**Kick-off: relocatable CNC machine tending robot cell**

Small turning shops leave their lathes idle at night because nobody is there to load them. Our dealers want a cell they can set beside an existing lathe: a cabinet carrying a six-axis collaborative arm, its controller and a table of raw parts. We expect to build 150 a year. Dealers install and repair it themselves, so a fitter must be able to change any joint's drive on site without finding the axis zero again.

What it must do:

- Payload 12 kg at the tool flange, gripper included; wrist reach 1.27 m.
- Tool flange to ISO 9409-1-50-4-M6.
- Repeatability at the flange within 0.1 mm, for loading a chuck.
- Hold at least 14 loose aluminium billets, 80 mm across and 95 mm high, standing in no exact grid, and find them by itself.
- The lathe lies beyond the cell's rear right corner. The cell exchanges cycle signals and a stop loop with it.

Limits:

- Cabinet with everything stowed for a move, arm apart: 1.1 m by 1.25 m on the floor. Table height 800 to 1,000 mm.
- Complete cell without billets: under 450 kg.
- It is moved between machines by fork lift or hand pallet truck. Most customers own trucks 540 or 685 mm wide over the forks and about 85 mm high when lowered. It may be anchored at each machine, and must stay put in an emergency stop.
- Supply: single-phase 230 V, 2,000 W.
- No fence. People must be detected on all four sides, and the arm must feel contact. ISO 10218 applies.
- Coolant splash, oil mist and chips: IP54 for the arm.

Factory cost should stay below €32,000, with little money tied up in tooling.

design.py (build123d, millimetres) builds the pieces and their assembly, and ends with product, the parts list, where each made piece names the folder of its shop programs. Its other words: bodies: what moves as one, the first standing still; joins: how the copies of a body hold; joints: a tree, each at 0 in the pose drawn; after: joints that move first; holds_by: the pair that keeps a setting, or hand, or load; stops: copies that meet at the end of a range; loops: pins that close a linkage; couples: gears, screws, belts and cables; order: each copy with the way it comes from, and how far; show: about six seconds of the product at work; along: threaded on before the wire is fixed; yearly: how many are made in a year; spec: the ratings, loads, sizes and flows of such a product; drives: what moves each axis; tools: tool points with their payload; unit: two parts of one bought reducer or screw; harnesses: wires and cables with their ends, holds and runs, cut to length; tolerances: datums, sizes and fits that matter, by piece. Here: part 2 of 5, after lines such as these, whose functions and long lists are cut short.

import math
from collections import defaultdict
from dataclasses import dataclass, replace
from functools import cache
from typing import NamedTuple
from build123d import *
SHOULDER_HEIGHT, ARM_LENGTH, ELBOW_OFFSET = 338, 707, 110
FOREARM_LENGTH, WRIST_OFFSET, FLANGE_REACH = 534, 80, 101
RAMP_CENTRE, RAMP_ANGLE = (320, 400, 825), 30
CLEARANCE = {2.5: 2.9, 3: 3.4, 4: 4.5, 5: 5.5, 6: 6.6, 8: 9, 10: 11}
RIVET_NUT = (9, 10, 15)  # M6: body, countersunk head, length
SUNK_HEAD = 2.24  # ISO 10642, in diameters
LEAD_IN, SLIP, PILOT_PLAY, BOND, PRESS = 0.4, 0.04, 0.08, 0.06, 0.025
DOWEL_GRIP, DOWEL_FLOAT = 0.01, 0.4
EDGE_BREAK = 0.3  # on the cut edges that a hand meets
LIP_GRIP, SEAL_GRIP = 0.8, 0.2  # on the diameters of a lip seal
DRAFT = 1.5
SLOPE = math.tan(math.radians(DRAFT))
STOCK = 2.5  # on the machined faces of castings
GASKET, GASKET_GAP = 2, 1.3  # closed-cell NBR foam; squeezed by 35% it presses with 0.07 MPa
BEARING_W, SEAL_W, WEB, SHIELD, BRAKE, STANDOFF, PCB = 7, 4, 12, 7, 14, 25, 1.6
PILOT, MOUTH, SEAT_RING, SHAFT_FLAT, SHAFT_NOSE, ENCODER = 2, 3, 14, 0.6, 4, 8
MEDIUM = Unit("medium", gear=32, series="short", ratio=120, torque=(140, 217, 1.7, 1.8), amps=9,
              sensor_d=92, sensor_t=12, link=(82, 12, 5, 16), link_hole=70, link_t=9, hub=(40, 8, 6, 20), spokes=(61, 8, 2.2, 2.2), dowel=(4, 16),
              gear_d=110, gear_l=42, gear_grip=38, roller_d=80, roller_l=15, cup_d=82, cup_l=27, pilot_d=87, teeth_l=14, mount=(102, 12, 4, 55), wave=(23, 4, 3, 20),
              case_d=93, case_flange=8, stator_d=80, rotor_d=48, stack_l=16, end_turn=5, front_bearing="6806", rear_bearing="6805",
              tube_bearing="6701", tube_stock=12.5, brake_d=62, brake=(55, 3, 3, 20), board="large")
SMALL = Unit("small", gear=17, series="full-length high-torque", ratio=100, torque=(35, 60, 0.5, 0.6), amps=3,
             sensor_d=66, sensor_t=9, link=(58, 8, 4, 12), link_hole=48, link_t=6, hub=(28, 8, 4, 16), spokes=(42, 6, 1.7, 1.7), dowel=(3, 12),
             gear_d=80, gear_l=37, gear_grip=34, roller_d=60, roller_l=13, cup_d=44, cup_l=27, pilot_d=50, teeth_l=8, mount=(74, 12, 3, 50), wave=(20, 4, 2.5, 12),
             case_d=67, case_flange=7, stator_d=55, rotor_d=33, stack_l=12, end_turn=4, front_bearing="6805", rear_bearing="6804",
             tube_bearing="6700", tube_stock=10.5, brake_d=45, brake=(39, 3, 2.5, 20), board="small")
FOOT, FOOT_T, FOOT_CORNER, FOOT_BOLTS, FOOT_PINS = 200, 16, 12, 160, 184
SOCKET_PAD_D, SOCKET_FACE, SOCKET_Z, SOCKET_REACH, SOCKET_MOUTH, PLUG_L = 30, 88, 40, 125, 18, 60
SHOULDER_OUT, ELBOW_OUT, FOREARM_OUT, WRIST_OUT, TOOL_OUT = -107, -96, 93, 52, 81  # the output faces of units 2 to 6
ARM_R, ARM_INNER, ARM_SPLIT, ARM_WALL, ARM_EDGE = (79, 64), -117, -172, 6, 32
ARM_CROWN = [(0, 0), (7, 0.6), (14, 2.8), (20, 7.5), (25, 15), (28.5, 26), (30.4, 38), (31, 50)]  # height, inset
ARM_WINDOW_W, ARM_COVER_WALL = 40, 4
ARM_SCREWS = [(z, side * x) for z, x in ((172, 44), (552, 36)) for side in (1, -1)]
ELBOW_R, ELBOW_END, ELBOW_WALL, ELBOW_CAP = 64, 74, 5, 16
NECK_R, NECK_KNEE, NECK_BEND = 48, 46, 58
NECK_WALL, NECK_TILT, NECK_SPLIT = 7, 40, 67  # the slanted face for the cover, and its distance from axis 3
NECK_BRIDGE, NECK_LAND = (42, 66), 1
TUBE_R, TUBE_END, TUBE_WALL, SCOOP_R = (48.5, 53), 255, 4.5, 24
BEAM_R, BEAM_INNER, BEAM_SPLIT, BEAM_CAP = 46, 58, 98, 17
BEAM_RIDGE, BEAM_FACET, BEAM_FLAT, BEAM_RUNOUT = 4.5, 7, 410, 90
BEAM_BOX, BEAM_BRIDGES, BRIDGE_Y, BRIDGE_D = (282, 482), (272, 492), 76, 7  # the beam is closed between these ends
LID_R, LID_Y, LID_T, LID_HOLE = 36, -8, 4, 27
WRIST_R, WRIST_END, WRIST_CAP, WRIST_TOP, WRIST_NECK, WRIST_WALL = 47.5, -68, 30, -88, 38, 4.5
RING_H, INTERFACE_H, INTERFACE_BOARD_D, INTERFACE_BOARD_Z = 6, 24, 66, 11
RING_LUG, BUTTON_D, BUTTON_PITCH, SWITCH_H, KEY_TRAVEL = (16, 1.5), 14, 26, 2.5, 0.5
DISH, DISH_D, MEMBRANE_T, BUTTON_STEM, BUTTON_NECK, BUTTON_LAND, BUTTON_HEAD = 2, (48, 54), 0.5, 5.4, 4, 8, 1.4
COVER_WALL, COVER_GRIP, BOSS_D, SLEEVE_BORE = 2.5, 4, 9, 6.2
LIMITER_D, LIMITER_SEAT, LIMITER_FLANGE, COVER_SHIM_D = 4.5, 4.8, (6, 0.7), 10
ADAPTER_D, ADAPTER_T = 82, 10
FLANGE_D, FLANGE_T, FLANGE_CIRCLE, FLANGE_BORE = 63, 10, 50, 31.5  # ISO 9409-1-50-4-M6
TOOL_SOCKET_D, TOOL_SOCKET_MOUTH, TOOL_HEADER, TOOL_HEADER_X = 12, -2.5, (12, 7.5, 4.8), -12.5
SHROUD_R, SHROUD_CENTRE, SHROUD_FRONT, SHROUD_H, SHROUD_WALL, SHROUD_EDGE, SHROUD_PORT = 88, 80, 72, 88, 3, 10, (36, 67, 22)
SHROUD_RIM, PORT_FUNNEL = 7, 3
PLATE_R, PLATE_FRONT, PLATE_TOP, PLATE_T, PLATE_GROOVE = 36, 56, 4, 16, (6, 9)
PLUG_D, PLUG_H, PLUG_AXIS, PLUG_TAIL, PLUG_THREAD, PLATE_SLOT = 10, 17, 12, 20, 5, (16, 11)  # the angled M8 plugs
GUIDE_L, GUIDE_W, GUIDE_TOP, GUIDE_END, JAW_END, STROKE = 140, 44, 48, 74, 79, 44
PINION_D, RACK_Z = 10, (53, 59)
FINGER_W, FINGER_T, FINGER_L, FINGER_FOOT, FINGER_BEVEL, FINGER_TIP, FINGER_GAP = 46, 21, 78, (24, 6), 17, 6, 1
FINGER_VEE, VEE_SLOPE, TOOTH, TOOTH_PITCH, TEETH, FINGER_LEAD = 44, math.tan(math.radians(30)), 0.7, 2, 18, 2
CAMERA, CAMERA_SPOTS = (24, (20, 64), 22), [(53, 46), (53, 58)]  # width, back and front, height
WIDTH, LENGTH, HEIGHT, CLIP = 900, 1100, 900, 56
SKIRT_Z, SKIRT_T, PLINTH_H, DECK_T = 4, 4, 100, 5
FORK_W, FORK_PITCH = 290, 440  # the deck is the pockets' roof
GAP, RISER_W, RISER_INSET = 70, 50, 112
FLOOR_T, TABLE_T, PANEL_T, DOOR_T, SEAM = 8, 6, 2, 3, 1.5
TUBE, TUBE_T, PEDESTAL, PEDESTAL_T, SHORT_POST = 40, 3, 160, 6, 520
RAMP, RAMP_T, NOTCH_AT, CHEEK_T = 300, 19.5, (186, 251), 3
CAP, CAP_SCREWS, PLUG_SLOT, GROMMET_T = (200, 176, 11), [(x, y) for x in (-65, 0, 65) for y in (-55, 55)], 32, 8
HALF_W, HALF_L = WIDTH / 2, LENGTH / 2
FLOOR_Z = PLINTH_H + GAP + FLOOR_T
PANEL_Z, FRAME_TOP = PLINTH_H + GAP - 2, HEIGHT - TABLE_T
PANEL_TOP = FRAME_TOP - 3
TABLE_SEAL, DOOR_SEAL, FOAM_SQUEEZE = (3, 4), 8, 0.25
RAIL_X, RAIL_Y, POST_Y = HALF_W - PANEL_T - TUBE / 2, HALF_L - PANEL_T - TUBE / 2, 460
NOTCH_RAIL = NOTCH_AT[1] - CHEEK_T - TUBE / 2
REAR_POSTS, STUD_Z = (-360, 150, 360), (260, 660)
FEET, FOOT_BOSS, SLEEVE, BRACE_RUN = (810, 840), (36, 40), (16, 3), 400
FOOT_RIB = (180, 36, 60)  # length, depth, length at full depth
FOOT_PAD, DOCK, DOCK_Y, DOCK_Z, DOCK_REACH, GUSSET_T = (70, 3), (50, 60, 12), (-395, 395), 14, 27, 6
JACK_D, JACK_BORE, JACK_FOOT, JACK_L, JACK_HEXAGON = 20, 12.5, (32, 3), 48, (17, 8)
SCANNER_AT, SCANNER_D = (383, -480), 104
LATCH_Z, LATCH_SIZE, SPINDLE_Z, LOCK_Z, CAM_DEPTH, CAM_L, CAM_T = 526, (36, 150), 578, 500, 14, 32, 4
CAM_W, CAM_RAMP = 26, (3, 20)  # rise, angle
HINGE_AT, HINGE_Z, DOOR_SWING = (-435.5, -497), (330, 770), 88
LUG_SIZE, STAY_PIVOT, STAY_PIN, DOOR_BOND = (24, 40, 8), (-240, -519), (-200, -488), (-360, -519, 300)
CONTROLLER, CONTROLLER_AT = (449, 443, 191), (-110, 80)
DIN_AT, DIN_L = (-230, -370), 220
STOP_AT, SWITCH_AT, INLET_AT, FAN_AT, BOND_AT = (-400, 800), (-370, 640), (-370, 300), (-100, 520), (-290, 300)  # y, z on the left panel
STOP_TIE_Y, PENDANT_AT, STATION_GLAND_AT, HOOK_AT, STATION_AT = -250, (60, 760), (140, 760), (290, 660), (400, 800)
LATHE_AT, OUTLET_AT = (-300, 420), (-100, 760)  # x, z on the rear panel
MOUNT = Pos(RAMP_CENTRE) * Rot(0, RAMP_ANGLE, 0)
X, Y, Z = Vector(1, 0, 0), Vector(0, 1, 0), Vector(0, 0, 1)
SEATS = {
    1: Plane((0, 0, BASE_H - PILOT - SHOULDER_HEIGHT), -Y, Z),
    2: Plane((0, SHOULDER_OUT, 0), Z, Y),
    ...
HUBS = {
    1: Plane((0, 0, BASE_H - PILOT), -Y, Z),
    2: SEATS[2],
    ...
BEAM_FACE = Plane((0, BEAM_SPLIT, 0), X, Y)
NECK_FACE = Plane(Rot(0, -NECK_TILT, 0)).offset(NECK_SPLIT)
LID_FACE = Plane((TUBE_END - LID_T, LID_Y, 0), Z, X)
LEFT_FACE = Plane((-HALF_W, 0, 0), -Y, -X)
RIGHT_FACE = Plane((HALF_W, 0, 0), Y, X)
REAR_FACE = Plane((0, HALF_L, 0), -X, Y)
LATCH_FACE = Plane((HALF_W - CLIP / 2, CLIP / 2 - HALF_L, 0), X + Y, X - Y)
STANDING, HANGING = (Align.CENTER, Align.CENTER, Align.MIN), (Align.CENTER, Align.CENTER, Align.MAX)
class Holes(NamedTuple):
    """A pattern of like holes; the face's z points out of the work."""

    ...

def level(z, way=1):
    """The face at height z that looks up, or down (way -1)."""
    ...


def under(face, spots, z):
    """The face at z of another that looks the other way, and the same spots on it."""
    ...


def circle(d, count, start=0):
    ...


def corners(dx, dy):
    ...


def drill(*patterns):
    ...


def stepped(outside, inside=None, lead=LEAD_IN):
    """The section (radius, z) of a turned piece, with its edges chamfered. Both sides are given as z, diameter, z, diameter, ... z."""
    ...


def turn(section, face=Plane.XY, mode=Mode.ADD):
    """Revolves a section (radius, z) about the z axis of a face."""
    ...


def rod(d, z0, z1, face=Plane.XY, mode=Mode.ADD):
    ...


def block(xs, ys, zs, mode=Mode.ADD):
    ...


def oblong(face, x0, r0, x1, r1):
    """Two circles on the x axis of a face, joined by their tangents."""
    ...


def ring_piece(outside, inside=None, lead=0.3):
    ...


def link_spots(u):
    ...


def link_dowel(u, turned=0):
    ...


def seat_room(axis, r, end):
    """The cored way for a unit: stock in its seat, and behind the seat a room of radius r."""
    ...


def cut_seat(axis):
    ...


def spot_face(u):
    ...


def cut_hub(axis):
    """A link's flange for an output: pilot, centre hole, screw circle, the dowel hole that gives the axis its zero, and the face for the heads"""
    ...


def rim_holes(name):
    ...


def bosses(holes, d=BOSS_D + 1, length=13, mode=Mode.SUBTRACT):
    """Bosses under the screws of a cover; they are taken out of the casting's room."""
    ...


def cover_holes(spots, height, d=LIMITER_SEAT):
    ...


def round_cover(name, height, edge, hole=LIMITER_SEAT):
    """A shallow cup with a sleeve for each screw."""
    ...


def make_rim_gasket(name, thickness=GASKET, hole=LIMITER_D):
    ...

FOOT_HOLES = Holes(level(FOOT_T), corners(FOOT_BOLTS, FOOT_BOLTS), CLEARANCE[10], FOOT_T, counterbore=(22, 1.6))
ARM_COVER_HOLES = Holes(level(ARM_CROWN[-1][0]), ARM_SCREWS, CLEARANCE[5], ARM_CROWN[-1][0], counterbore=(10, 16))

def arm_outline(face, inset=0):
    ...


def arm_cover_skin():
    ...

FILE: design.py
@cache
def arm_cover_room():
    top = ARM_CROWN[-1][0]
    with BuildPart() as room:
        loft([arm_outline(level(z * (1 - ARM_COVER_WALL / top)), inset + ARM_COVER_WALL * (1 - inset / ARM_R[1])) for z, inset in ARM_CROWN])
        with Locations(*ARM_SCREWS):
            Cone(7.5, 9, top, align=STANDING, mode=Mode.SUBTRACT)
    return room.part


def make_lower_arm_cover():
    with BuildPart() as rim_chamfer:
        extrude(arm_outline(Plane.XY, -2), 1)
        extrude(arm_outline(level(1), EDGE_BREAK - 1), -1, taper=45, mode=Mode.SUBTRACT)
    with BuildPart() as cover:
        add(arm_cover_skin())
        add(rim_chamfer.part, mode=Mode.SUBTRACT)
        add(arm_cover_room(), mode=Mode.SUBTRACT)
        drill(ARM_COVER_HOLES)
        chamfer(cover.edges(Select.LAST).filter_by(GeomType.BSPLINE), EDGE_BREAK)
    return cover.part


def make_lower_arm_gasket():
    """Its four tabs hold the shims on which the cover is screwed down."""
    with BuildPart() as gasket:
        with BuildSketch():
            add(arm_outline(Plane.XY, 0.3))
            add(arm_outline(Plane.XY, 6), mode=Mode.SUBTRACT)
            for z, x in ARM_SCREWS:
                SlotCenterPoint((z, x + math.copysign(11.5, x)), (z, x), 14)
            with Locations(*ARM_SCREWS):
                Circle(COVER_SHIM_D / 2, mode=Mode.SUBTRACT)
        extrude(amount=GASKET)
    return gasket.part


# ---------------------------------------------------------------- elbow housing
NECK_HOLES = Holes(NECK_FACE, [(x, side * y) for x, y in ((54, 25), (104, 35.5)) for side in (1, -1)], 3, 7, "tap", blind=True)


def neck(r):
    """The bend from axis 3 up and forward onto axis 4."""
    with BuildPart() as body:
        with BuildLine(Plane.XZ) as path:
            FilletPolyline((0, 0), (NECK_KNEE, ELBOW_OFFSET), (FOREARM_OUT + PILOT, ELBOW_OFFSET), radius=NECK_BEND)
        with BuildSketch(Plane((0, 0, 0), (ELBOW_OFFSET, 0, -NECK_KNEE), (NECK_KNEE, 0, ELBOW_OFFSET))):
            Circle(r)
        sweep(path=path.wire())
    return body.part


def barrel(r, y0, y1):
    """A barrel along y, crowned so that it has its draft both ways from y = 0."""
    with BuildSketch(Plane((0, 0, 0), -Z, X)) as section:
        with BuildLine():
            crown = Spline(*[(r - math.hypot(y, 5) * SLOPE, y) for y in (y0, 0.8 * y0, 0.6 * y0, 0.35 * y0, -8, 0, 8, 0.35 * y1, 0.6 * y1, 0.8 * y1, y1)])
            Polyline(crown @ 1, (0, y1), (0, y0), crown @ 0)
        make_face()
    revolve(section.sketch, Axis.Y)


@cache
def elbow_skin():
    with BuildPart() as skin:
        barrel(ELBOW_R, ELBOW_OUT + MOUTH, ELBOW_END)
        add(neck(NECK_R))
        fillet(skin.edges(Select.NEW), 20)
    return skin.part


@cache
def elbow_room():
    r, web = ELBOW_R - ELBOW_WALL - 2, SMALL.link_t + STOCK
    with BuildPart() as room:
        add(neck(NECK_R - NECK_WALL))
        rod(2 * NECK_R, -web, 5, HUBS[4], Mode.SUBTRACT)
        rod(SMALL.link_hole - 2 * STOCK, -web, PILOT + STOCK, HUBS[4])
        rod(2 * ELBOW_R - 6, 0, MEDIUM.seat + SEAT_RING, SEATS[3], Mode.SUBTRACT)
        turn(seat_room(3, r, ELBOW_END - ELBOW_OUT + STOCK), SEATS[3])
        bosses(rim_holes("Elbow"))
        bosses(NECK_HOLES)
        rod(BRIDGE_D, -NECK_R, NECK_R, Plane((NECK_BRIDGE[0], 0, NECK_BRIDGE[1]), X, Y), Mode.SUBTRACT)
    return room.part


def make_elbow_housing():
    """Holds the unit of axis 3, and is screwed to the output of axis 4 through a slanted opening in the back of the bend; both flanks run on to the hub."""
    with BuildPart() as housing:
        add(elbow_skin())
        add(elbow_room(), mode=Mode.SUBTRACT)
        split(bisect_by=NECK_FACE, keep=Keep.BOTTOM)
        cut_seat(3)
        cut_hub(4)
        drill(rim_holes("Elbow"), NECK_HOLES)
    return housing.part


def make_elbow_cover():
    return round_cover("Elbow", ELBOW_CAP, 13)


def make_upper_arm_cover():
    """Its rim ends in an upright land, where the skin would run out to a feather edge."""
    with BuildPart() as room:
        add(neck(NECK_R - 4))
        with Locations(*NECK_HOLES.places(-1)):
            Cylinder(BOSS_D / 2 + 0.5, NECK_R, align=STANDING, mode=Mode.SUBTRACT)
    with BuildPart() as cover:
        add(elbow_skin())
        split(bisect_by=NECK_FACE.offset(NECK_LAND), keep=Keep.TOP)
        extrude(cover.faces().filter_by(NECK_FACE), NECK_LAND)
        add(room.part, mode=Mode.SUBTRACT)
        drill(Holes(NECK_FACE.offset(NECK_R), NECK_HOLES.spots, CLEARANCE[3], NECK_R, counterbore=(SLEEVE_BORE, NECK_R - COVER_WALL)))
    return cover.part


# ---------------------------------------------------------------- tubular forearm
ALONG = Plane((0, 0, 0), -Y, X)
BEAM_SCREW_R, BEAM_SCREW_PITCH = BEAM_R - 6.5, (FOREARM_LENGTH - TUBE_END) / 4
BEAM_HOLES = Holes(BEAM_FACE, [(TUBE_END + k * BEAM_SCREW_PITCH, side * BEAM_SCREW_R) for side in (1, -1) for k in range(5)]
                   + [(FOREARM_LENGTH + BEAM_SCREW_R, 0), (TUBE_END - BEAM_SCREW_R, 0)], 3, 7, "tap", blind=True)
LID_HOLES = Holes(LID_FACE, circle(LID_R + LID_HOLE, 2), 3, 8, "tap")


def beam_outline(face, inset=0):
    return oblong(face, TUBE_END, BEAM_R - inset, FOREARM_LENGTH, BEAM_R - inset)


def scoop(back=0, side=0):
    """The room in which the wrist swings. Two facets meet in a ridge along the beam, which runs out into a round-ended flat."""
    with BuildPart() as room:
        for x, y, r, facet in ((TUBE_END - back, BEAM_INNER - BEAM_RIDGE, SCOOP_R + side, BEAM_FACET), (BEAM_FLAT - BEAM_RUNOUT, BEAM_INNER, BEAM_RUNOUT, DRAFT)):
            for way in (1, -1):
                with BuildSketch():
                    with Locations((x + 300, y + side - 300)):
                        RectangleRounded(600, 600, r)
                extrude(amount=70, dir=Vector(-SLOPE, math.tan(math.radians(facet)), way).normalized())
    return room.part


@cache
def tubular_skin():
    start, past = FOREARM_OUT + MOUTH, TUBE_END + 90
    flare = (TUBE_R[1] - TUBE_R[0]) / (TUBE_END - start)
    with BuildPart() as skin:
        turn([(0, start), (TUBE_R[0], start), (TUBE_R[0] + flare * (past - start), past), (0, past)], ALONG)
        rod(2 * BEAM_R, 0, BEAM_SPLIT, Plane((TUBE_END, 0, 0), X, Y))
        fillet(skin.edges(Select.NEW), 22)
        split(bisect_by=ALONG.offset(TUBE_END), keep=Keep.BOTTOM)
        extrude(skin.faces().sort_by(Axis.X)[-1], 2)
        extrude(beam_outline(BEAM_FACE), -BEAM_SPLIT)
        add(scoop(), mode=Mode.SUBTRACT)
        rod(2 * BEAM_R - 2, -12, PILOT, HUBS[5])
    return skin.part


@cache
def tubular_room():
    web = SMALL.link_t + STOCK
    with BuildPart() as room:
        extrude(beam_outline(BEAM_FACE.offset(STOCK), TUBE_WALL + 0.5), -BEAM_SPLIT)
        turn(seat_room(4, TUBE_R[0] - 3, TUBE_END - FOREARM_OUT), SEATS[4])
        add(scoop(LID_T + 6, TUBE_WALL), mode=Mode.SUBTRACT)
        block(BEAM_BOX, (BEAM_SPLIT - TUBE_WALL, BEAM_SPLIT + STOCK), (-BEAM_R, BEAM_R), Mode.SUBTRACT)
        turn(stepped((-10, 2 * LID_HOLE, 0, 2 * LID_R + 1, LID_T + 2), lead=0), LID_FACE)
        rod(spot_face(SMALL) + 8, -30, -web, HUBS[5])
        rod(SMALL.link_hole - 2 * STOCK, -web, PILOT + STOCK, HUBS[5])
        bosses(BEAM_HOLES)
        with Locations(*[(x, BRIDGE_Y, 0) for x in BEAM_BRIDGES]):
            Cylinder(BRIDGE_D / 2, 2 * BEAM_R, mode=Mode.SUBTRACT)
    return room.part


def make_tubular():
    """The tube holds the unit of axis 4; the beam beside it, a closed box with a window under the cover at each end, reaches to the output of axis 5."""
    with BuildPart() as tubular:
        add(tubular_skin())
        add(tubular_room(), mode=Mode.SUBTRACT)
        cut_seat(4)
        cut_hub(5)
        drill(BEAM_HOLES, LID_HOLES)
    return tubular.part


def make_tubular_cover():
    with BuildPart() as room:
        extrude(beam_outline(Plane.XY, 3), BEAM_CAP - 3)
        fillet(room.faces().sort_by(Axis.Z)[-1].edges(), BEAM_CAP - 5)
        with Locations(*BEAM_HOLES.spots):
            Cylinder(BOSS_D / 2 + 0.5, BEAM_CAP, align=STANDING, mode=Mode.SUBTRACT)
    with BuildPart() as cover:
        extrude(beam_outline(Plane.XY), BEAM_CAP)
        fillet(cover.faces().sort_by(Axis.Z)[-1].edges(), BEAM_CAP - 2)
        add(room.part, mode=Mode.SUBTRACT)
        drill(cover_holes(BEAM_HOLES.spots, BEAM_CAP))
    return cover.part


def make_tubular_gasket():
    with BuildPart() as gasket:
        with BuildSketch():
            add(beam_outline(Plane.XY, 0.3))
            add(beam_outline(Plane.XY, 4.5), mode=Mode.SUBTRACT)
            with Locations(*BEAM_HOLES.spots):
                Circle(BOSS_D / 2 + 0.3)
                Circle(LIMITER_D / 2, mode=Mode.SUBTRACT)
        extrude(amount=GASKET)
    return gasket.part


def make_axis_4_cover():
    with BuildPart() as cover:
        turn(stepped((0, 2 * LID_R, LID_T), lead=0.8))
        drill(Holes(level(LID_T), LID_HOLES.spots, CLEARANCE[3], LID_T, countersink=3 * SUNK_HEAD))
    return cover.part


# ---------------------------------------------------------------- wrist
@cache
def wrist_skin():
    with BuildPart() as skin:
        mouth = WRIST_OUT - MOUTH
        turn([(0, WRIST_END), (WRIST_R + WRIST_END * SLOPE, WRIST_END), (WRIST_R, 0), (WRIST_R - mouth * SLOPE, mouth), (0, mouth)], Plane((0, 0, 0), -Z, Y))
        rod(2 * WRIST_R, MOUTH, TOOL_OUT - WRIST_TOP, SEATS[6])
        with BuildSketch(Plane.XZ):
            with BuildLine():
                waist = ThreePointArc((WRIST_R - 2, 8), (WRIST_NECK, WRIST_OFFSET / 2), (WRIST_R - 2, WRIST_OFFSET - 8))
                Polyline(waist @ 1, (0, WRIST_OFFSET - 8), (0, 8), waist @ 0)
            make_face()
        revolve(axis=Axis.Z)
    return skin.part


@cache
def wrist_room():
    r = WRIST_R - WRIST_WALL
    with BuildPart() as room:
        rod(2 * (WRIST_NECK - WRIST_WALL), 20, WRIST_OFFSET - 20)
        split(bisect_by=SEATS[6].offset(SMALL.seat + SEAT_RING), keep=Keep.TOP)
        turn(seat_room(6, r, TOOL_OUT - WRIST_TOP + STOCK), SEATS[6])
        rod(2 * r + 4, 0, SMALL.seat + SEAT_RING, SEATS[5], Mode.SUBTRACT)
        turn(seat_room(5, r - 1.5, WRIST_OUT - WRIST_END + STOCK), SEATS[5])
        bosses(rim_holes("Wrist"))
        bosses(rim_holes("Interface"))
    return room.part


def make_wrist_housing():
    """Two crossed barrels for the units of axes 5 and 6."""
    with BuildPart() as housing:
        add(wrist_skin())
        add(wrist_room(), mode=Mode.SUBTRACT)
        cut_seat(5)
        cut_seat(6)
        drill(rim_holes("Wrist"), rim_holes("Interface"))
    return housing.part


def make_wrist_cover():
    return round_cover("Wrist", WRIST_CAP, 6)


def make_screw_plug():
    """Hides a screw of the wrist cover; its two ribs grip the sleeve."""
    rib, core = SLEEVE_BORE + 0.6, SLEEVE_BORE - 0.6
    return ring_piece((-7, core, -5.5, rib, -4.5, core, -3.5, rib, -2.5, core, -1.5, SLEEVE_BORE, 0), lead=0)


def ring_lugs(z, play=0):
    """Four lugs of the cap part the light ring into windows."""
    with BuildSketch(level(z)) as lugs:
        Circle(WRIST_R)
        Circle(WRIST_R - RING_LUG[1] - play, mode=Mode.SUBTRACT)
        with PolarLocations(WRIST_R, 4, 45):
            Rectangle(10, RING_LUG[0] + 2 * play, mode=Mode.INTERSECT)
    return lugs.sketch


def make_light_ring():
    with BuildPart() as ring:
        add(make_rim_gasket("Interface", RING_H, CLEARANCE[3]))
        extrude(ring_lugs(0, 0.25), RING_H, mode=Mode.SUBTRACT)
    return ring.part


BUTTON_SPOTS = circle(BUTTON_PITCH, 2, 90)
BUTTONS = dict(zip(("up button", "down button"), BUTTON_SPOTS))
INTERFACE_POSTS, INTERFACE_SOCKETS = circle(52, 3), {"J1": (-18, 0), "J2": (15, 0)}  # from drive board 6, to the tool


def make_interface_cap():
    """The hand-guiding cap: two buttons in a shallow dish, and the interface board on three posts."""
    ceiling = INTERFACE_H - COVER_WALL - DISH
    with BuildPart() as cap:
        add(round_cover("Interface", INTERFACE_H, 12, CLEARANCE[3]))
        extrude(ring_lugs(0), 0.2 - RING_H)
        rod(60, ceiling, INTERFACE_H - 1)
        turn([(0, INTERFACE_H - DISH), (DISH_D[0] / 2, INTERFACE_H - DISH), (DISH_D[1] / 2, INTERFACE_H), (0, INTERFACE_H)], mode=Mode.SUBTRACT)
        with Locations(*[(x, y, INTERFACE_BOARD_Z + PCB) for x, y in INTERFACE_POSTS]):
            Cylinder(3.5, ceiling - INTERFACE_BOARD_Z - PCB, align=STANDING)
        drill(Holes(level(INTERFACE_H), BUTTON_SPOTS, BUTTON_D + 0.5, 5),
              Holes(*under(Plane.XY, INTERFACE_POSTS, INTERFACE_BOARD_Z + PCB), 2.3, 9))
    return cap.part


def make_button():
    """Buttoned through the membrane, which seals on its neck; the head stands clear by the key's travel."""
    start, neck = INTERFACE_BOARD_Z + PCB + SWITCH_H, INTERFACE_H - DISH
    head = neck + MEMBRANE_T + KEY_TRAVEL + 0.1
    return ring_piece((start, BUTTON_STEM, neck, BUTTON_NECK, neck + MEMBRANE_T, BUTTON_LAND, head, BUTTON_D, head + BUTTON_HEAD), lead=0.2)


def make_key_membrane():
    """Bonded over the whole floor of the dish, it shuts the two holes and flexes over them."""
    with BuildPart() as membrane:
        with BuildSketch():
            Circle(DISH_D[0] / 2)
            with Locations(*BUTTON_SPOTS):
                Circle(BUTTON_NECK / 2 - SEAL_GRIP, mode=Mode.SUBTRACT)
        extrude(amount=MEMBRANE_T)
    return membrane.part


def make_key_switch():
    with BuildPart() as switch:
        Box(6, 6, SWITCH_H - 0.5, align=STANDING)
        rod(3.5, 1 - KEY_TRAVEL, SWITCH_H, mode=Mode.SUBTRACT)
    return switch.part


def make_key_plunger():
    return ring_piece((1, 3.4, SWITCH_H), lead=0)


def make_interface_board():
    with BuildPart() as board:
        with BuildSketch():
            Circle(INTERFACE_BOARD_D / 2)
            with Locations(*INTERFACE_POSTS):
                Circle(1.6, mode=Mode.SUBTRACT)
        extrude(amount=PCB)
    return board.part


# ---------------------------------------------------------------- flange; z = 0 is the tool face
FLANGE_SPOTS, FLANGE_DOWEL = circle(55, 8)[1:], link_dowel(SMALL)
TOOL_SPOTS, TOOL_PIN = circle(FLANGE_CIRCLE, 4, 67.5), circle(FLANGE_CIRCLE, 1, 22.5)
ADAPTER_SECTION = stepped((-FLANGE_T - ADAPTER_T - PILOT, ADAPTER_D, -FLANGE_T),
                          (-FLANGE_T - ADAPTER_T - PILOT, SMALL.sensor_d, -FLANGE_T - ADAPTER_T, SMALL.link_hole, -FLANGE_T))
ADAPTER_HOLES = [Holes(level(-FLANGE_T), link_spots(SMALL), CLEARANCE[4], ADAPTER_T, counterbore=(8, 4.5)),
                 Holes(level(-FLANGE_T), FLANGE_SPOTS, 3, ADAPTER_T, "tap"),
                 Holes(level(-FLANGE_T), FLANGE_DOWEL, SMALL.dowel[0] + SLIP, ADAPTER_T, "ream")]
FLANGE_SECTION = stepped((-FLANGE_T - PILOT, SMALL.link_hole - SLIP, -FLANGE_T, FLANGE_D, 0), (-FLANGE_T - PILOT, 42, -6 - PCB, TOOL_SOCKET_D, -6, FLANGE_BORE, 0))
FLANGE_HOLES = [Holes(Plane.XY, FLANGE_SPOTS, CLEARANCE[3], FLANGE_T, counterbore=(6, 4)),
                Holes(Plane.XY, TOOL_SPOTS, 6, FLANGE_T + PILOT, "tap"),
                Holes(Plane.XY, FLANGE_DOWEL, SMALL.dowel[0] - DOWEL_GRIP, FLANGE_T, "ream"),
                Holes(Plane.XY, TOOL_PIN, 6, 6, "ream", blind=True)]


def make_flange_adapter():
    with BuildPart() as adapter:
        turn(ADAPTER_SECTION)
        drill(*ADAPTER_HOLES)
    return adapter.part


def make_tool_socket():
    """An M8 socket to IEC 61076-2-104, set in from behind; its collar seals on the wall, and the harness plugs into the header on its back"""
    wall = -6 - PCB
    with BuildPart() as socket:
        turn(stepped((wall - 1.5, TOOL_SOCKET_D + 4, wall, TOOL_SOCKET_D, TOOL_SOCKET_MOUTH), lead=0.3))
        rod(8, TOOL_SOCKET_MOUTH - PLUG_THREAD, TOOL_SOCKET_MOUTH, mode=Mode.SUBTRACT)
        with Locations((TOOL_HEADER_X, 0, wall)):
            Box(*TOOL_HEADER, align=(Align.CENTER, Align.MAX, Align.MAX))
    return socket.part


def make_tool_flange():
    with BuildPart() as flange:
        turn(FLANGE_SECTION)
        drill(*FLANGE_HOLES)
    return flange.part


# ---------------------------------------------------------------- gripper; z points away from the flange
GRIPPER_SPOTS, SHROUD_SPOTS, TRAY_SPOTS = [(-17, 26.5), (17, -26.5)], [(49, 18), (49, -18)], [(56, 71), (56, -71), (-62, 0)]
PLATE_HOLES = [Holes(level(PLATE_T), TOOL_SPOTS, CLEARANCE[6], PLATE_T, counterbore=(11, 7.5)),
               Holes(level(PLATE_T), [(0, 0)], 18, PLATE_T + 3),
               Holes(level(PLATE_T), GRIPPER_SPOTS, 5, PLATE_T, "tap"),
               Holes(level(PLATE_T), SHROUD_SPOTS, 3, PLATE_T - PLATE_TOP, "tap"),
               Holes(*under(Plane.XY, TOOL_PIN, 0), 6.02, 7, "ream", blind=True)]
SHROUD_HOLES = Holes(*under(Plane.XY, SHROUD_SPOTS, 1), CLEARANCE[3], SHROUD_WALL, countersink=3 * SUNK_HEAD)
GRIPPER_HOLES = Holes(level(GUIDE_END), GRIPPER_SPOTS, CLEARANCE[5], GUIDE_END - PLATE_T, counterbore=(9.2, 18))
TRAY_Z, TRAY_T = SHROUD_H - 2, 1.5
TRAY_HOLES = Holes(level(TRAY_Z + TRAY_T), TRAY_SPOTS, CLEARANCE[3], TRAY_T)
FINGER_HOLES = Holes(level(JAW_END + FINGER_FOOT[1]), [(17.5, 15), (-17.5, 15)], CLEARANCE[4], FINGER_FOOT[1])
TOOL_MOUTH = level(TOOL_SOCKET_MOUTH)
GRIPPER_SOCKET, CAMERA_FEED = (Plane((GUIDE_W / 2, *at), -Y, X) for at in ((-25, 40), (22, 33)))  # x: the way the lead leaves

CAMERA_Z = SHROUD_PORT[1] - CAMERA[2] / 2
CAMERA_HOLES = Holes(level(CAMERA_Z + 2), CAMERA_SPOTS, CLEARANCE[3], 2)
VEE_DEPTH = FINGER_VEE / 2 * VEE_SLOPE
SERRATIONS = [(FINGER_L, FINGER_LEAD), *((FINGER_L - 4 - k * TOOTH_PITCH, TOOTH) for k in range(TEETH))]  # place along the finger, depth


def d_outline(face, r, front, edge=4):
    """Round at the back, square at the front."""
    with BuildSketch(face) as sketch:
        with BuildLine():
            back = ThreePointArc((0, r), (-r, 0), (0, -r))
            FilletPolyline(back @ 1, (front, -r), (front, r), back @ 0, radius=edge)
        make_face()
    return sketch.sketch


def make_gripper_plate():
    """Spigot, pin and four screws to ISO 9409-1-50-4-M6. A slot passes over the plug in the flange, and a groove leads its cable out under the gripper."""
    with BuildPart() as plate:
        extrude(d_outline(level(PLATE_TOP), PLATE_R, PLATE_FRONT), PLATE_T - PLATE_TOP)
        turn(stepped((-3, FLANGE_BORE - SLIP, 0, FLANGE_D, PLATE_TOP), lead=0))
        block((0, PLATE_FRONT), (-PLATE_GROOVE[0] / 2, PLATE_GROOVE[0] / 2), (PLATE_T - PLATE_GROOVE[1], PLATE_T), Mode.SUBTRACT)
        with BuildSketch(level(PLATE_T)):
            SlotCenterPoint((PLATE_SLOT[0] / 2, 0), (0, 0), PLATE_SLOT[1])
        extrude(amount=-PLATE_T - 3, mode=Mode.SUBTRACT)
        drill(*PLATE_HOLES)
    return plate.part


def dome(wall=0):
    r = SHROUD_R - wall
    with BuildPart() as body:
        with BuildSketch(level(SHROUD_CENTRE)):
            add(d_outline(Plane.XY, r, SHROUD_FRONT - wall, SHROUD_EDGE - wall))
            split(bisect_by=Plane.ZX)
        revolve(axis=Axis((0, 0, SHROUD_CENTRE), X))
        block((-100, 100), (-100, 100), (1 + wall, SHROUD_H - wall), Mode.INTERSECT)
        fillet(body.faces().sort_by(Axis.Z)[-1].edges(), SHROUD_RIM - wall)
    return body.part


def shroud_mouth(z, play=0):
    inset = SHROUD_RIM + 0.5 + play
    return d_outline(level(z), SHROUD_R - inset, SHROUD_FRONT - inset)


def make_gripper_shroud():
    x, z, d = SHROUD_PORT
    port = Plane((x, 0, z), X, Y)
    with BuildPart() as room:
        add(dome(SHROUD_WALL))
        extrude(shroud_mouth(SHROUD_CENTRE), SHROUD_H - SHROUD_CENTRE, dir=Z)
        with Locations(*TRAY_SPOTS):
            Cylinder(4, TRAY_Z, align=STANDING, mode=Mode.SUBTRACT)
        with Locations(*CAMERA_SPOTS):
            Cylinder(4, CAMERA_Z, align=STANDING, mode=Mode.SUBTRACT)
        rod(d + 6, SHROUD_R - 16, SHROUD_R, port, Mode.SUBTRACT)
    with BuildPart() as shroud:
        add(dome())
        add(room.part, mode=Mode.SUBTRACT)
        rod(FLANGE_D + 0.6, 0, 10, mode=Mode.SUBTRACT)
        drill(Holes(port.offset(SHROUD_R), [(0, 0)], d, 20, countersink=d + 2 * PORT_FUNNEL))
        drill(SHROUD_HOLES, Holes(level(TRAY_Z), TRAY_SPOTS, 2.3, 11), Holes(level(CAMERA_Z), CAMERA_SPOTS, 2.3, 11))
    return shroud.part


def make_shroud_tray():
    with BuildPart() as tray:
        extrude(shroud_mouth(TRAY_Z, 0.5), TRAY_T)
        with BuildSketch(level(TRAY_Z)):
            RectangleRounded(FINGER_W + 4, GUIDE_L + 2, 2)
        extrude(amount=TRAY_T, mode=Mode.SUBTRACT)
        drill(TRAY_HOLES)
    return tray.part


def make_gripper_body():
    """Motor, pinion and controller over a T-slot guide for the two racks."""
    half, ends = GUIDE_W / 2, FINGER_GAP / 2 + FINGER_T + STROKE
    with BuildPart() as body:
        block((-half, half), (-36, 36), (PLATE_T, GUIDE_TOP))
        block((-half, half), (-GUIDE_L / 2, GUIDE_L / 2), (GUIDE_TOP, GUIDE_END))
        block((-11, 11), (-ends, ends), (RACK_Z[0] - 0.2, GUIDE_END - 5), Mode.SUBTRACT)
        rod(5.05, GUIDE_TOP - 8, RACK_Z[0], mode=Mode.SUBTRACT)
        block((-6, 6), (-ends, ends), (GUIDE_END - 5, GUIDE_END), Mode.SUBTRACT)
        rod(8, 0, PLUG_THREAD, GRIPPER_SOCKET)
        rod(8, -PLUG_THREAD, 0, CAMERA_FEED, Mode.SUBTRACT)
        drill(GRIPPER_HOLES)
    return body.part


def make_camera():
    """Finds the billets and reports their places; its sealed lens barrel fills the shroud's port."""
    (x, z, d), (width, along, height) = SHROUD_PORT, CAMERA
    port = Plane((x, 0, z), X, Y)
    with BuildPart() as camera:
        block((x - width / 2, x + width / 2), along, (CAMERA_Z, CAMERA_Z + height))
        block((x, CAMERA_SPOTS[0][0] + 4), (CAMERA_SPOTS[0][1] - 4, CAMERA_SPOTS[1][1] + 4), (CAMERA_Z, CAMERA_Z + 2))
        turn(stepped((along[1] - 1, d - 0.4, SHROUD_R - 6)), port)
        rod(d - 6, SHROUD_R - 8, SHROUD_R, port, Mode.SUBTRACT)
        drill(CAMERA_HOLES)
    return camera.part


def make_angled_plug(male):
    """A moulded M8 plug to IEC 61076-2-104; the lead leaves along x"""
    with BuildPart() as plug:
        turn(stepped((0, PLUG_D, 7, PLUG_D - 1, PLUG_H)))
        turn(stepped((0, PLUG_D - 2, PLUG_TAIL - 6, 6, PLUG_TAIL)), Plane((0, 0, PLUG_AXIS), Y, X))
        rod(8, -PLUG_THREAD, PLUG_THREAD, mode=Mode.ADD if male else Mode.SUBTRACT)
    return plug.part


def make_gripper_pinion():
    return ring_piece((GUIDE_TOP - 8, 5, RACK_Z[0], PINION_D, RACK_Z[1]))


def make_base_jaw():
    along = (0, FINGER_T)
    with BuildPart() as jaw:
        block((-10.97, 10.97), along, (GUIDE_END - 13.97, GUIDE_END - 5.03))
        block((PINION_D / 2 + 0.05, 10.97), (-STROKE - 4, along[1]), RACK_Z)
        block((PINION_D / 2 + 0.05, 10.97), along, (RACK_Z[1], GUIDE_END - 13))
        block((-5.97, 5.97), along, (GUIDE_END - 6, GUIDE_END + 1))
        block((-GUIDE_W / 2, GUIDE_W / 2), along, (GUIDE_END + 0.2, JAW_END))
        drill(Holes(level(JAW_END), FINGER_HOLES.spots, 4, 4.8))
    return jaw.part


def make_finger():
    """The flanks of a 120 degree vee centre the billet. Hard teeth run across them, so that it slides to the middle but not along; closed, the two fingers make one stub."""
    half, tip, foot = FINGER_W / 2, JAW_END + FINGER_L, JAW_END + FINGER_FOOT[1]
    with BuildPart() as finger:
        block((-half, half), (0, FINGER_T), (foot, tip))
        fillet(finger.edges().filter_by(Axis.Y).group_by(Axis.Z)[-1], FINGER_TIP)
        with BuildSketch(level(foot)) as section:
            Rectangle(FINGER_W, FINGER_T, align=(Align.CENTER, Align.MIN))
            chamfer(section.vertices().group_by(Axis.Y)[-1], FINGER_BEVEL)
        extrude(amount=FINGER_L, mode=Mode.INTERSECT)
        block((-half, half), (0, FINGER_FOOT[0]), (JAW_END, foot))
        with BuildSketch(level(JAW_END)):
            Polygon((-FINGER_VEE / 2, 0), (FINGER_VEE / 2, 0), (0, VEE_DEPTH), align=None)
        extrude(amount=FINGER_L, mode=Mode.SUBTRACT)
        for side in (1, -1):
            with BuildSketch(Plane.YZ):
                for at, depth in SERRATIONS:
                    mouth = (depth + 0.1) / math.sqrt(1 - VEE_SLOPE ** 2)
                    with Locations((VEE_DEPTH, JAW_END + at)):
                        Polygon((-0.1, -mouth), (depth, 0), (-0.1, mouth), align=None)
            extrude(amount=FINGER_VEE, dir=Vector(side, -VEE_SLOPE).normalized(), mode=Mode.SUBTRACT)
        drill(FINGER_HOLES)
    return finger.part


# ---------------------------------------------------------------- cabinet: plinth and frame
def plan(face, inset=0):
    """The cabinet's outline, with its clipped corners."""
    with BuildSketch(face) as sketch:
        Rectangle(WIDTH - 2 * inset, LENGTH - 2 * inset)
        chamfer(sketch.vertices(), CLIP - inset * (2 - math.sqrt(2)))
        fillet(sketch.vertices(), 8)
    return sketch.sketch


def folded(path, t, face):
    """The section of a sheet whose outside follows the path anticlockwise; the inner radius of its bends is its thickness."""
    points = [Vector(p) for p in path]
    lefts = [Z.cross(b - a).normalized() for a, b in zip(points, points[1:])]
    inner = [p + (a + b) * (t / (1 + a.dot(b))) for p, a, b in zip(points, lefts[:1] + lefts, lefts + lefts[-1:])]
    with BuildSketch(face) as sketch:
        with BuildLine():
            FilletPolyline(*points, radius=2 * t)
            Line(points[-1], inner[-1])
            FilletPolyline(*inner[::-1], radius=t)
            Line(inner[0], points[0])
        make_face()
    return sketch.sketch


def deburred(blank, t):
    """A piece of sheet that is too large to tumble: both edges of its outline are broken by hand, with a flap wheel, before it is coated."""
    with BuildPart() as piece:
        add(blank)
        sides = defaultdict(list)
        for face in piece.faces():
            for edge in face.outer_wire().edges():
                sides[edge].append(face.normal_at(edge @ 0.5))
        square = [edge for edge, normals in sides.items() if len(normals) == 2 and abs(normals[0].dot(normals[1])) < 0.01]
        chamfer([edge for edge in square if abs(edge.length - t) > 0.01], EDGE_BREAK)
    return piece.part


EDGE = SEAM / math.sqrt(2)
SKIRT_END = (FORK_PITCH + FORK_W) / 2 + SKIRT_T  # the end skirts reach round to the outer walls of the fork pockets
END_SKIRT_PATH = [(-HALF_W, -SKIRT_END), (-HALF_W, CLIP - HALF_L), (CLIP - HALF_W, -HALF_L),
                  (HALF_W - CLIP, -HALF_L), (HALF_W, CLIP - HALF_L), (HALF_W, -SKIRT_END)]
DOOR_PATH = [(2 * EDGE - HALF_W, CLIP - 2 * EDGE - HALF_L), (CLIP - HALF_W, -HALF_L), (HALF_W - CLIP, -HALF_L), (HALF_W - 2 * EDGE, CLIP - 2 * EDGE - HALF_L)]
RIGHT_PATH = [(HALF_W, CLIP - HALF_L), (HALF_W, HALF_L - CLIP), (HALF_W - CLIP + EDGE, HALF_L - EDGE)]
LEFT_PATH = [(-x, y) for x, y in RIGHT_PATH[::-1]]
RAMP_FOOT = RAMP_CENTRE[2] - RAMP / 2 * math.sin(math.radians(RAMP_ANGLE))
RAMP_SLOPE = math.tan(math.radians(RAMP_ANGLE))
PEDESTAL_TOP = (MOUNT * Pos(0, 0, -RAMP_T - CAP[2])).position
RAIL_START = -POST_Y - TUBE / 2
REAR_START = REAR_POSTS[0] - TUBE / 2
TABLE_SCREWS = {"Left rail": (-400, 0, 400), "Right rail": (-400, 170), "Rear rail": (-300, 100)}
# Box sections: width, height, wall, length
TUBES = {
    "Long riser": (RISER_W, GAP, TUBE_T, LENGTH - 2 * RISER_INSET),
    "Cross riser": (RISER_W, GAP, TUBE_T, WIDTH - 2 * (RISER_INSET + RISER_W)),
    "Post": (TUBE, TUBE, TUBE_T, FRAME_TOP - TUBE - FLOOR_Z),
    "Hinge post": (TUBE, TUBE, TUBE_T, FRAME_TOP - TUBE - FLOOR_Z),
    "Short post": (TUBE, TUBE, TUBE_T, SHORT_POST),
    "Left rail": (TUBE, TUBE, TUBE_T, -2 * RAIL_START),
    "Right rail": (TUBE, TUBE, TUBE_T, NOTCH_RAIL + TUBE / 2 - RAIL_START),
    "Rear rail": (TUBE, TUBE, TUBE_T, REAR_POSTS[1] + TUBE / 2 - REAR_START),
    "Cross rail": (TUBE, TUBE, TUBE_T, 2 * RAIL_X - TUBE),
    "Pedestal": (PEDESTAL, PEDESTAL, PEDESTAL_T, PEDESTAL_TOP.Z - FLOOR_Z),
    "Brace": (TUBE, TUBE, TUBE_T, BRACE_RUN * math.sqrt(2)),
}
MITRES = {"Pedestal": (0, RAMP_ANGLE), "Brace": (-45, 45)}
SCANNER_PLACES = [Rot(0, 0, turn_by) * Pos(*SCANNER_AT, PLINTH_H) * Rot(0, 0, 45) for turn_by in (0, 180)]
SCANNER_HOLES = Holes(level(GAP), circle(44, 2), 5, 9, "tap")
CONTROLLER_HOLES = Holes(level(FLOOR_Z), [(CONTROLLER_AT[0] + x, CONTROLLER_AT[1] + y) for x, y in corners(CONTROLLER[0] + 26, 340)], 6, FLOOR_T, "tap")
DIN_HOLES = Holes(level(FLOOR_Z), [(DIN_AT[0] + x, DIN_AT[1]) for x, _ in circle(DIN_L - 20, 2)], 5, FLOOR_T, "tap")
# One screw for each protective conductor, to IEC 60204-1
EARTH_SPOTS = {"inlet": (-380, -290), "controller": (-350, -290), "door": (-370, -420), "panel": (-410, -290), "supply": (-275, -290)}
EARTH_HOLES = Holes(level(FLOOR_Z), list(EARTH_SPOTS.values()), 6, FLOOR_T, "tap")
FLOOR_HOLES = [CONTROLLER_HOLES, DIN_HOLES, EARTH_HOLES, *[Holes(Plane(place).offset(GAP + FLOOR_T), spots, d, FLOOR_T)
                                                          for place in SCANNER_PLACES for spots, d in ((SCANNER_HOLES.spots, CLEARANCE[5]), ([(0, 0)], 24))]]
RAMP_HOLES = [Holes(Plane.XY, FOOT_HOLES.spots, 10, RAMP_T, "tap"), Holes(Plane.XY, circle(FOOT_PINS, 2, 90), 7.97, RAMP_T, "ream"),
              Holes(Plane.XY, CAP_SCREWS, CLEARANCE[10], RAMP_T, countersink=10 * SUNK_HEAD + 0.6)]
CAP_HOLES = Holes(level(-RAMP_T), CAP_SCREWS, 10, CAP[2], "tap")
TABLE_HOLES = Holes(level(HEIGHT), [(-RAIL_X, y) for y in TABLE_SCREWS["Left rail"]] + [(RAIL_X, y) for y in TABLE_SCREWS["Right rail"]]
                    + [(x, RAIL_Y) for x in TABLE_SCREWS["Rear rail"]], CLEARANCE[6], TABLE_T, countersink=6 * SUNK_HEAD)


def tube_holes(name):
    """Posts take sleeves for the panels' studs, and rivet nuts take the screws of table and hinges; other members have a vent."""
    _, height, wall, _ = TUBES[name]
    face = Plane((0, height / 2, 0), Z, Y)
    for_nuts = lambda side, places: Holes(side, [(at, 0) for at in places], RIVET_NUT[0], wall, countersink=RIVET_NUT[1])
    sleeves = Holes(face, [(z - FLOOR_Z, 0) for z in STUD_Z], SLEEVE[0] + 0.2, height)
    if name in TABLE_SCREWS:
        return [for_nuts(face, [at - (REAR_START if name == "Rear rail" else RAIL_START) for at in TABLE_SCREWS[name]])]
    if name == "Hinge post":
        return [for_nuts(Plane((0, -height / 2, 0), Z, -Y), [z + place.position.Z - FLOOR_Z for z in HINGE_Z for place in HINGE_HOLES.places()]), sleeves]
    return [sleeves if name in ("Post", "Short post") else Holes(face, [(60, 0)], 4, wall)]


def make_tube(name):
    (width, height, wall, length), (start, end) = TUBES[name], MITRES.get(name, (0, 0))
    with BuildPart() as tube:
        with BuildSketch(level(-width)):
            RectangleRounded(width, height, 2 * wall)
            RectangleRounded(width - 2 * wall, height - 2 * wall, wall, mode=Mode.SUBTRACT)
        extrude(amount=length + 2 * width)
        split(bisect_by=Plane(Rot(0, start, 0)), keep=Keep.TOP)
        split(bisect_by=Plane(Pos(0, 0, length) * Rot(0, end, 0)), keep=Keep.BOTTOM)
        drill(*tube_holes(name))
    return tube.part


def make_crush_sleeve():
    """Welded through a post, so that a panel's nut clamps solid steel. The stud floats 2 each way in it"""
    return ring_piece((0, SLEEVE[0], TUBE), (0, SLEEVE[0] - 2 * SLEEVE[1], TUBE), lead=0)


def deck_blank():
    """A hexagon key reaches each levelling foot through it."""
    with BuildPart() as deck:
        extrude(plan(level(PLINTH_H - DECK_T)), DECK_T)
        drill(Holes(level(PLINTH_H), corners(*FEET), 18, DECK_T))
    return deck.part


def make_deck():
    return deburred(deck_blank(), DECK_T)


def make_end_skirt():
    with BuildPart() as skirt:
        extrude(folded(END_SKIRT_PATH, SKIRT_T, level(SKIRT_Z)), PLINTH_H - DECK_T - SKIRT_Z, dir=Z)
    return skirt.part


def make_side_skirt():
    """Closes the side between the two fork pockets"""
    with BuildPart() as skirt:
        with BuildSketch(RIGHT_FACE):
            with Locations((0, SKIRT_Z)):
                Rectangle(FORK_PITCH - FORK_W - 2 * SKIRT_T - 0.2, PLINTH_H - DECK_T - SKIRT_Z, align=(Align.CENTER, Align.MIN))
        extrude(amount=-SKIRT_T)
    return skirt.part


def fork_wall_blank():
    with BuildPart() as wall:
        block((-HALF_W, HALF_W), (0, SKIRT_T), (SKIRT_Z, PLINTH_H - DECK_T))
    return wall.part


def make_fork_wall():
    """Two guide each fork; the fork itself lifts the deck, under the long risers"""
    return deburred(fork_wall_blank(), SKIRT_T)


FOOT_BOSS_SECTION = stepped((0, *FOOT_BOSS), (0, 16, FOOT_BOSS[1]))


def make_foot_boss():
    with BuildPart() as boss:
        turn(FOOT_BOSS_SECTION)
    return boss.part


def make_foot_rib():
    """Under the deck, it leads a foot's load from its boss to the risers"""
    length, depth, full = FOOT_RIB
    with BuildPart() as rib:
        with BuildSketch():
            Polygon((0, 0), (length, 0), (length, GUSSET_T), (full, depth), (0, depth), align=None)
        extrude(amount=GUSSET_T / 2, both=True)
    return rib.part


def make_floor():
    with BuildPart() as floor:
        extrude(plan(level(FLOOR_Z), PANEL_T + SEAM), -FLOOR_T)
        extrude(plan(Plane((0, DOOR_T, FLOOR_Z)), PANEL_T + SEAM), -FLOOR_T, mode=Mode.INTERSECT)
        rod(28, FLOOR_Z - FLOOR_T, FLOOR_Z, Plane((*HINGE_AT, 0)), Mode.SUBTRACT)
        drill(*FLOOR_HOLES)
    return floor.part


DOCK_HOLE = Holes(level(DOCK[2]), [(-DOCK_REACH, 0)], JACK_D, DOCK[2], "tap")


def make_dock_lug():
    """Locates the cell and holds its light side down. Once the cell is level, the hollow jack in it is screwed down on the socket in the floor and locked;
    the M12 anchor bolt clamps the jack alone, and the lug bears only the arm's reactions"""
    length, width, thickness = DOCK
    with BuildPart() as lug:
        block((-length, 0), (-width / 2, width / 2), (0, thickness))
        fillet(lug.edges().filter_by(Axis.Z).group_by(Axis.X)[0], GUSSET_T)
        drill(DOCK_HOLE)
    return lug.part


def make_dock_gusset():
    """Two on each lug, up to the deck; one stands in line with the outer wall of a fork pocket"""
    length, height = DOCK[0] - GUSSET_T, PLINTH_H - DECK_T - DOCK_Z - DOCK[2]
    with BuildPart() as gusset:
        with BuildSketch():
            Polygon((0, 0), (length, 0), (length, GUSSET_T), (GUSSET_T, height), (0, height), align=None)
        extrude(amount=GUSSET_T)
    return gusset.part


def make_dock_jack():
    (foot, sole), (flats, head) = JACK_FOOT, JACK_HEXAGON
    with BuildPart() as jack:
        turn(stepped((0, foot, sole, JACK_D, JACK_L)))
        with BuildSketch(level(JACK_L)):
            RegularPolygon(flats / 2, 6, major_radius=False)
        extrude(amount=head)
        rod(JACK_BORE, 0, JACK_L + head, mode=Mode.SUBTRACT)
    return jack.part


def make_pedestal_cap():
    """Faced, drilled and tapped once it is welded to the pedestal, so that the ramp plate stays flat on it"""
    with BuildPart() as cap:
        with BuildSketch(CAP_HOLES.face):
            RectangleRounded(*CAP[:2], 10)
        extrude(amount=-CAP[2])
        drill(CAP_HOLES)
    return cap.part


def ramp_outline(z, grown=0):
    low, side = RAMP / 2 - 4 + grown, RAMP / 2 - 3 + grown
    with BuildSketch(level(z)) as sketch:
        Polygon((-RAMP / 2 - grown, -side), (low, -side), (low, side - CLIP), (low - CLIP / math.cos(math.radians(RAMP_ANGLE)), side), (-RAMP / 2 - grown, side), align=None)
    return sketch.sketch


def make_ramp_plate():
    """The arm's seat, milled flat by itself and screwed to the pedestal's cap; the floor cable's plug passes through it."""
    with BuildPart() as plate:
        extrude(ramp_outline(0), -RAMP_T)
        with BuildSketch():
            SlotCenterPoint((-RAMP / 2, 0), (-SOCKET_REACH, 0), PLUG_SLOT)
        extrude(amount=-RAMP_T, mode=Mode.SUBTRACT)
        drill(*RAMP_HOLES)
    return plate.part


def make_ramp_grommet():
    """Fills the slot round the plug, and is set into it with sealant"""
    with BuildPart() as grommet:
        with BuildSketch(level(-1)):
            SlotCenterPoint((-RAMP / 2, 0), (-SOCKET_REACH, 0), PLUG_SLOT - 0.1)
            split(bisect_by=Plane.YZ.offset(-RAMP / 2))
            with Locations((-SOCKET_REACH, 0)):
                Circle(12.3, mode=Mode.SUBTRACT)
        extrude(amount=-GROMMET_T)
    return grommet.part


def make_ramp_bead():
    """The sealant between the ramp plate and table, cheek and panels"""
    with BuildPart() as bead:
        extrude(MOUNT * ramp_outline(-4, 6), -4)
        extrude(MOUNT * ramp_outline(0), -RAMP_T, mode=Mode.SUBTRACT)
        extrude(plan(level(FLOOR_Z), PANEL_T + 0.1), HEIGHT, mode=Mode.INTERSECT)
        block((0, HALF_W), (0, NOTCH_AT[1]), (0, HEIGHT), Mode.SUBTRACT)
        block((0, NOTCH_AT[0]), (0, HALF_L), (0, HEIGHT), Mode.SUBTRACT)
    return bead.part


def make_table_seal():
    """Foam under the table's rim, which the edges of the three panels press"""
    width, height = TABLE_SEAL
    with BuildPart() as seal:
        extrude(plan(level(FRAME_TOP)), -height)
        extrude(plan(level(FRAME_TOP), width), -height, mode=Mode.SUBTRACT)
        block((NOTCH_AT[0] - 20, HALF_W), (NOTCH_AT[1] - CHEEK_T, HALF_L), (0, HEIGHT), Mode.SUBTRACT)
        block((-HALF_W, HALF_W), (-HALF_L, CLIP - HALF_L), (0, PANEL_TOP + 0.5), Mode.SUBTRACT)
    return seal.part


def make_door_seal():
    """Foam under the table's front edge. The latch draws the door into it, so that it doesn't rattle"""
    front = DOOR_T - FOAM_SQUEEZE * DOOR_SEAL
    with BuildPart() as seal:
        extrude(plan(level(FRAME_TOP), TABLE_SEAL[0] + 0.1), -DOOR_SEAL)
        extrude(plan(level(PANEL_TOP), front), FRAME_TOP - DOOR_SEAL - PANEL_TOP)
        extrude(plan(level(FRAME_TOP), front + DOOR_SEAL), -DOOR_SEAL, mode=Mode.SUBTRACT)
        block((-HALF_W, HALF_W), (HINGE_AT[1] - 12, HALF_L), (0, HEIGHT), Mode.SUBTRACT)
    return seal.part


CHEEK_FACE = Plane((0, NOTCH_AT[1] - CHEEK_T, 0), X, -Y)


def ramp_cheek_blank():
    inner, outer = NOTCH_AT[0] - 20, HALF_W - PANEL_T - 0.5
    with BuildPart() as cheek:
        with BuildSketch(CHEEK_FACE):
            Polygon((inner, FRAME_TOP), (inner, FRAME_TOP - TUBE), (outer, RAMP_FOOT - 30), (outer, FRAME_TOP), align=None)
        extrude(amount=-CHEEK_T)
    return cheek.part


def make_ramp_cheek():
    return deburred(ramp_cheek_blank(), CHEEK_T)


def table_blank():
    with BuildPart() as table:
        extrude(plan(level(HEIGHT)), -TABLE_T)
        block((NOTCH_AT[0], HALF_W), (NOTCH_AT[1], HALF_L), (FRAME_TOP, HEIGHT), Mode.SUBTRACT)
        drill(TABLE_HOLES)
    return table.part


def make_table():
    return deburred(table_blank(), TABLE_T)


# ---------------------------------------------------------------- cabinet: panels and door
STUDS = {"Left panel": (LEFT_FACE, (POST_Y, -POST_Y)), "Right panel": (RIGHT_FACE, (-POST_Y, NOTCH_RAIL, POST_Y)), "Rear panel": (REAR_FACE, [-x for x in REAR_POSTS])}


def stud_holes(panel):
    face, posts = STUDS[panel]
    return Holes(face, [(at, z) for at in posts for z in STUD_Z], 6, PANEL_T)


def on_left(at):
    return Plane((-HALF_W, *at), -Y, -X)


def on_rear(at):
    return Plane((at[0], HALF_L, at[1]), -X, Y)


def vent(face):
    """Slots too narrow for a finger"""
    with BuildSketch(face) as slots:
        with GridLocations(0, 10, 1, 9):
            SlotOverall(86, 6)
    extrude(slots.sketch, -PANEL_T, mode=Mode.SUBTRACT)


FAN_HOLES = Holes(on_left(FAN_AT), corners(105, 105), CLEARANCE[4], PANEL_T)
OUTLET_HOLES = FAN_HOLES._replace(face=on_rear(OUTLET_AT))
PANEL_EARTH = Holes(on_left(BOND_AT), [(0, 0)], 6, PANEL_T)
# What each panel carries: piece, place, thread
FITTINGS = {"Left panel": [("Stop button", on_left(STOP_AT), 22), ("Main switch", on_left(SWITCH_AT), 22), ("Gland", on_left(INLET_AT), 20),
                           ("Pendant socket", on_left(PENDANT_AT), 20), ("Gland", on_left(STATION_GLAND_AT), 20)],
            "Rear panel": [("Lathe socket", on_rear(LATHE_AT), 20)], "Right panel": []}


def fitting_holes(panel):
    return [Holes(face, [(0, 0)], d + 0.5, PANEL_T) for _, face, d in FITTINGS[panel]]


def left_panel_blank():
    with BuildPart() as panel:
        extrude(folded(LEFT_PATH, PANEL_T, level(PANEL_Z)), PANEL_TOP - PANEL_Z, dir=Z)
        drill(stud_holes("Left panel"), FAN_HOLES, PANEL_EARTH, *fitting_holes("Left panel"))
        vent(on_left(FAN_AT))
    return panel.part


def make_left_panel():
    return deburred(left_panel_blank(), PANEL_T)


def right_panel_blank():
    corner = Plane((HALF_W, HALF_L - CLIP, RAMP_FOOT), Y - X, X + Y)
    run = CLIP * math.sqrt(2) - SEAM
    with BuildPart() as panel:
        extrude(folded(RIGHT_PATH, PANEL_T, level(PANEL_Z)), PANEL_TOP - PANEL_Z, dir=Z)
        block((0, WIDTH), (NOTCH_AT[1], LENGTH), (RAMP_FOOT, HEIGHT), Mode.SUBTRACT)
        with BuildSketch(corner):
            Polygon((10, 0), (run, 0), (run, (CLIP - EDGE) * RAMP_SLOPE), align=None)
        extrude(amount=-PANEL_T)
        drill(stud_holes("Right panel"))
    return panel.part


def make_right_panel():
    return deburred(right_panel_blank(), PANEL_T)


def rear_panel_blank():
    half, top = HALF_W - CLIP - 0.5, PANEL_TOP
    with BuildPart() as panel:
        with BuildSketch(REAR_FACE):
            Polygon((-half, PANEL_Z), (half, PANEL_Z), (half, top), ((top - RAMP_FOOT) / RAMP_SLOPE - HALF_W, top), (-half, RAMP_FOOT + CLIP * RAMP_SLOPE), align=None)
        extrude(amount=-PANEL_T)
        drill(stud_holes("Rear panel"), OUTLET_HOLES, *fitting_holes("Rear panel"))
        vent(OUTLET_HOLES.face)
    return panel.part


def make_rear_panel():
    return deburred(rear_panel_blank(), PANEL_T)


def door_blank():
    with BuildPart() as door:
        extrude(folded(DOOR_PATH, DOOR_T, level(PANEL_Z)), PANEL_TOP - PANEL_Z, dir=Z)
        with BuildSketch(LATCH_FACE):
            with Locations((0, LATCH_Z)):
                RectangleRounded(25, 130, 2)
        extrude(amount=-DOOR_T, mode=Mode.SUBTRACT)
    return door.part


def make_door():
    return deburred(door_blank(), DOOR_T)


KEEPER_FACE = Plane(LATCH_FACE.origin + Z * (SPINDLE_Z + 3), X + Y, Z)
KEEPER_T = 6


def make_keeper():
    """Set from the hung door and welded to the post; the latch's cam turns in behind it"""
    post = (RAIL_START - LATCH_FACE.origin.Y) * math.sqrt(2)
    front, catch, clear = DOOR_T + 0.5, CAM_DEPTH - 0.05, CAM_L + 2
    with BuildPart() as keeper:
        with BuildSketch(KEEPER_FACE):
            Polygon((18, front), (35, front), (47, post - 47), (clear, post - clear), (clear, catch), (18, catch), align=None)
        extrude(amount=-KEEPER_T)
    return keeper.part


def make_latch_cam():
    """The ramp on its leading edge draws the door in."""
    rise, angle = CAM_RAMP
    with BuildPart() as cam:
        with BuildSketch(level(-CAM_DEPTH)):
            with Locations(((CAM_L - 10) / 2, 0)):
                RectangleRounded(CAM_L + 10, CAM_W, 8)
            Rectangle(8.2, 8.2, mode=Mode.SUBTRACT)
        extrude(amount=-CAM_T)
        with BuildSketch(Plane.YZ):
            with Locations((-CAM_W / 2, -CAM_DEPTH)):
                Polygon((0, 0), (0, -rise), (rise / math.tan(math.radians(angle)), 0), align=None)
        extrude(amount=CAM_L, both=True, mode=Mode.SUBTRACT)
    return cam.part


LUG_HOLE = Holes(level(LUG_SIZE[2]), [(0, 0)], 6, LUG_SIZE[2], "tap")
STAY_Z = FRAME_TOP - TUBE - LUG_SIZE[2]
STAY_WAY = Vector(STAY_PIN) - Vector(STAY_PIVOT)


def make_lug():
    """Welded to door or frame, for the stay's screws and the door's earth screw"""
    width, length, thickness = LUG_SIZE
    with BuildPart() as lug:
        block((-width / 2, width / 2), (width / 2 - length, width / 2), (0, thickness))
        fillet(lug.edges().filter_by(Axis.Z).group_by(Axis.Y)[-1], 8)
        drill(LUG_HOLE)
    return lug.part
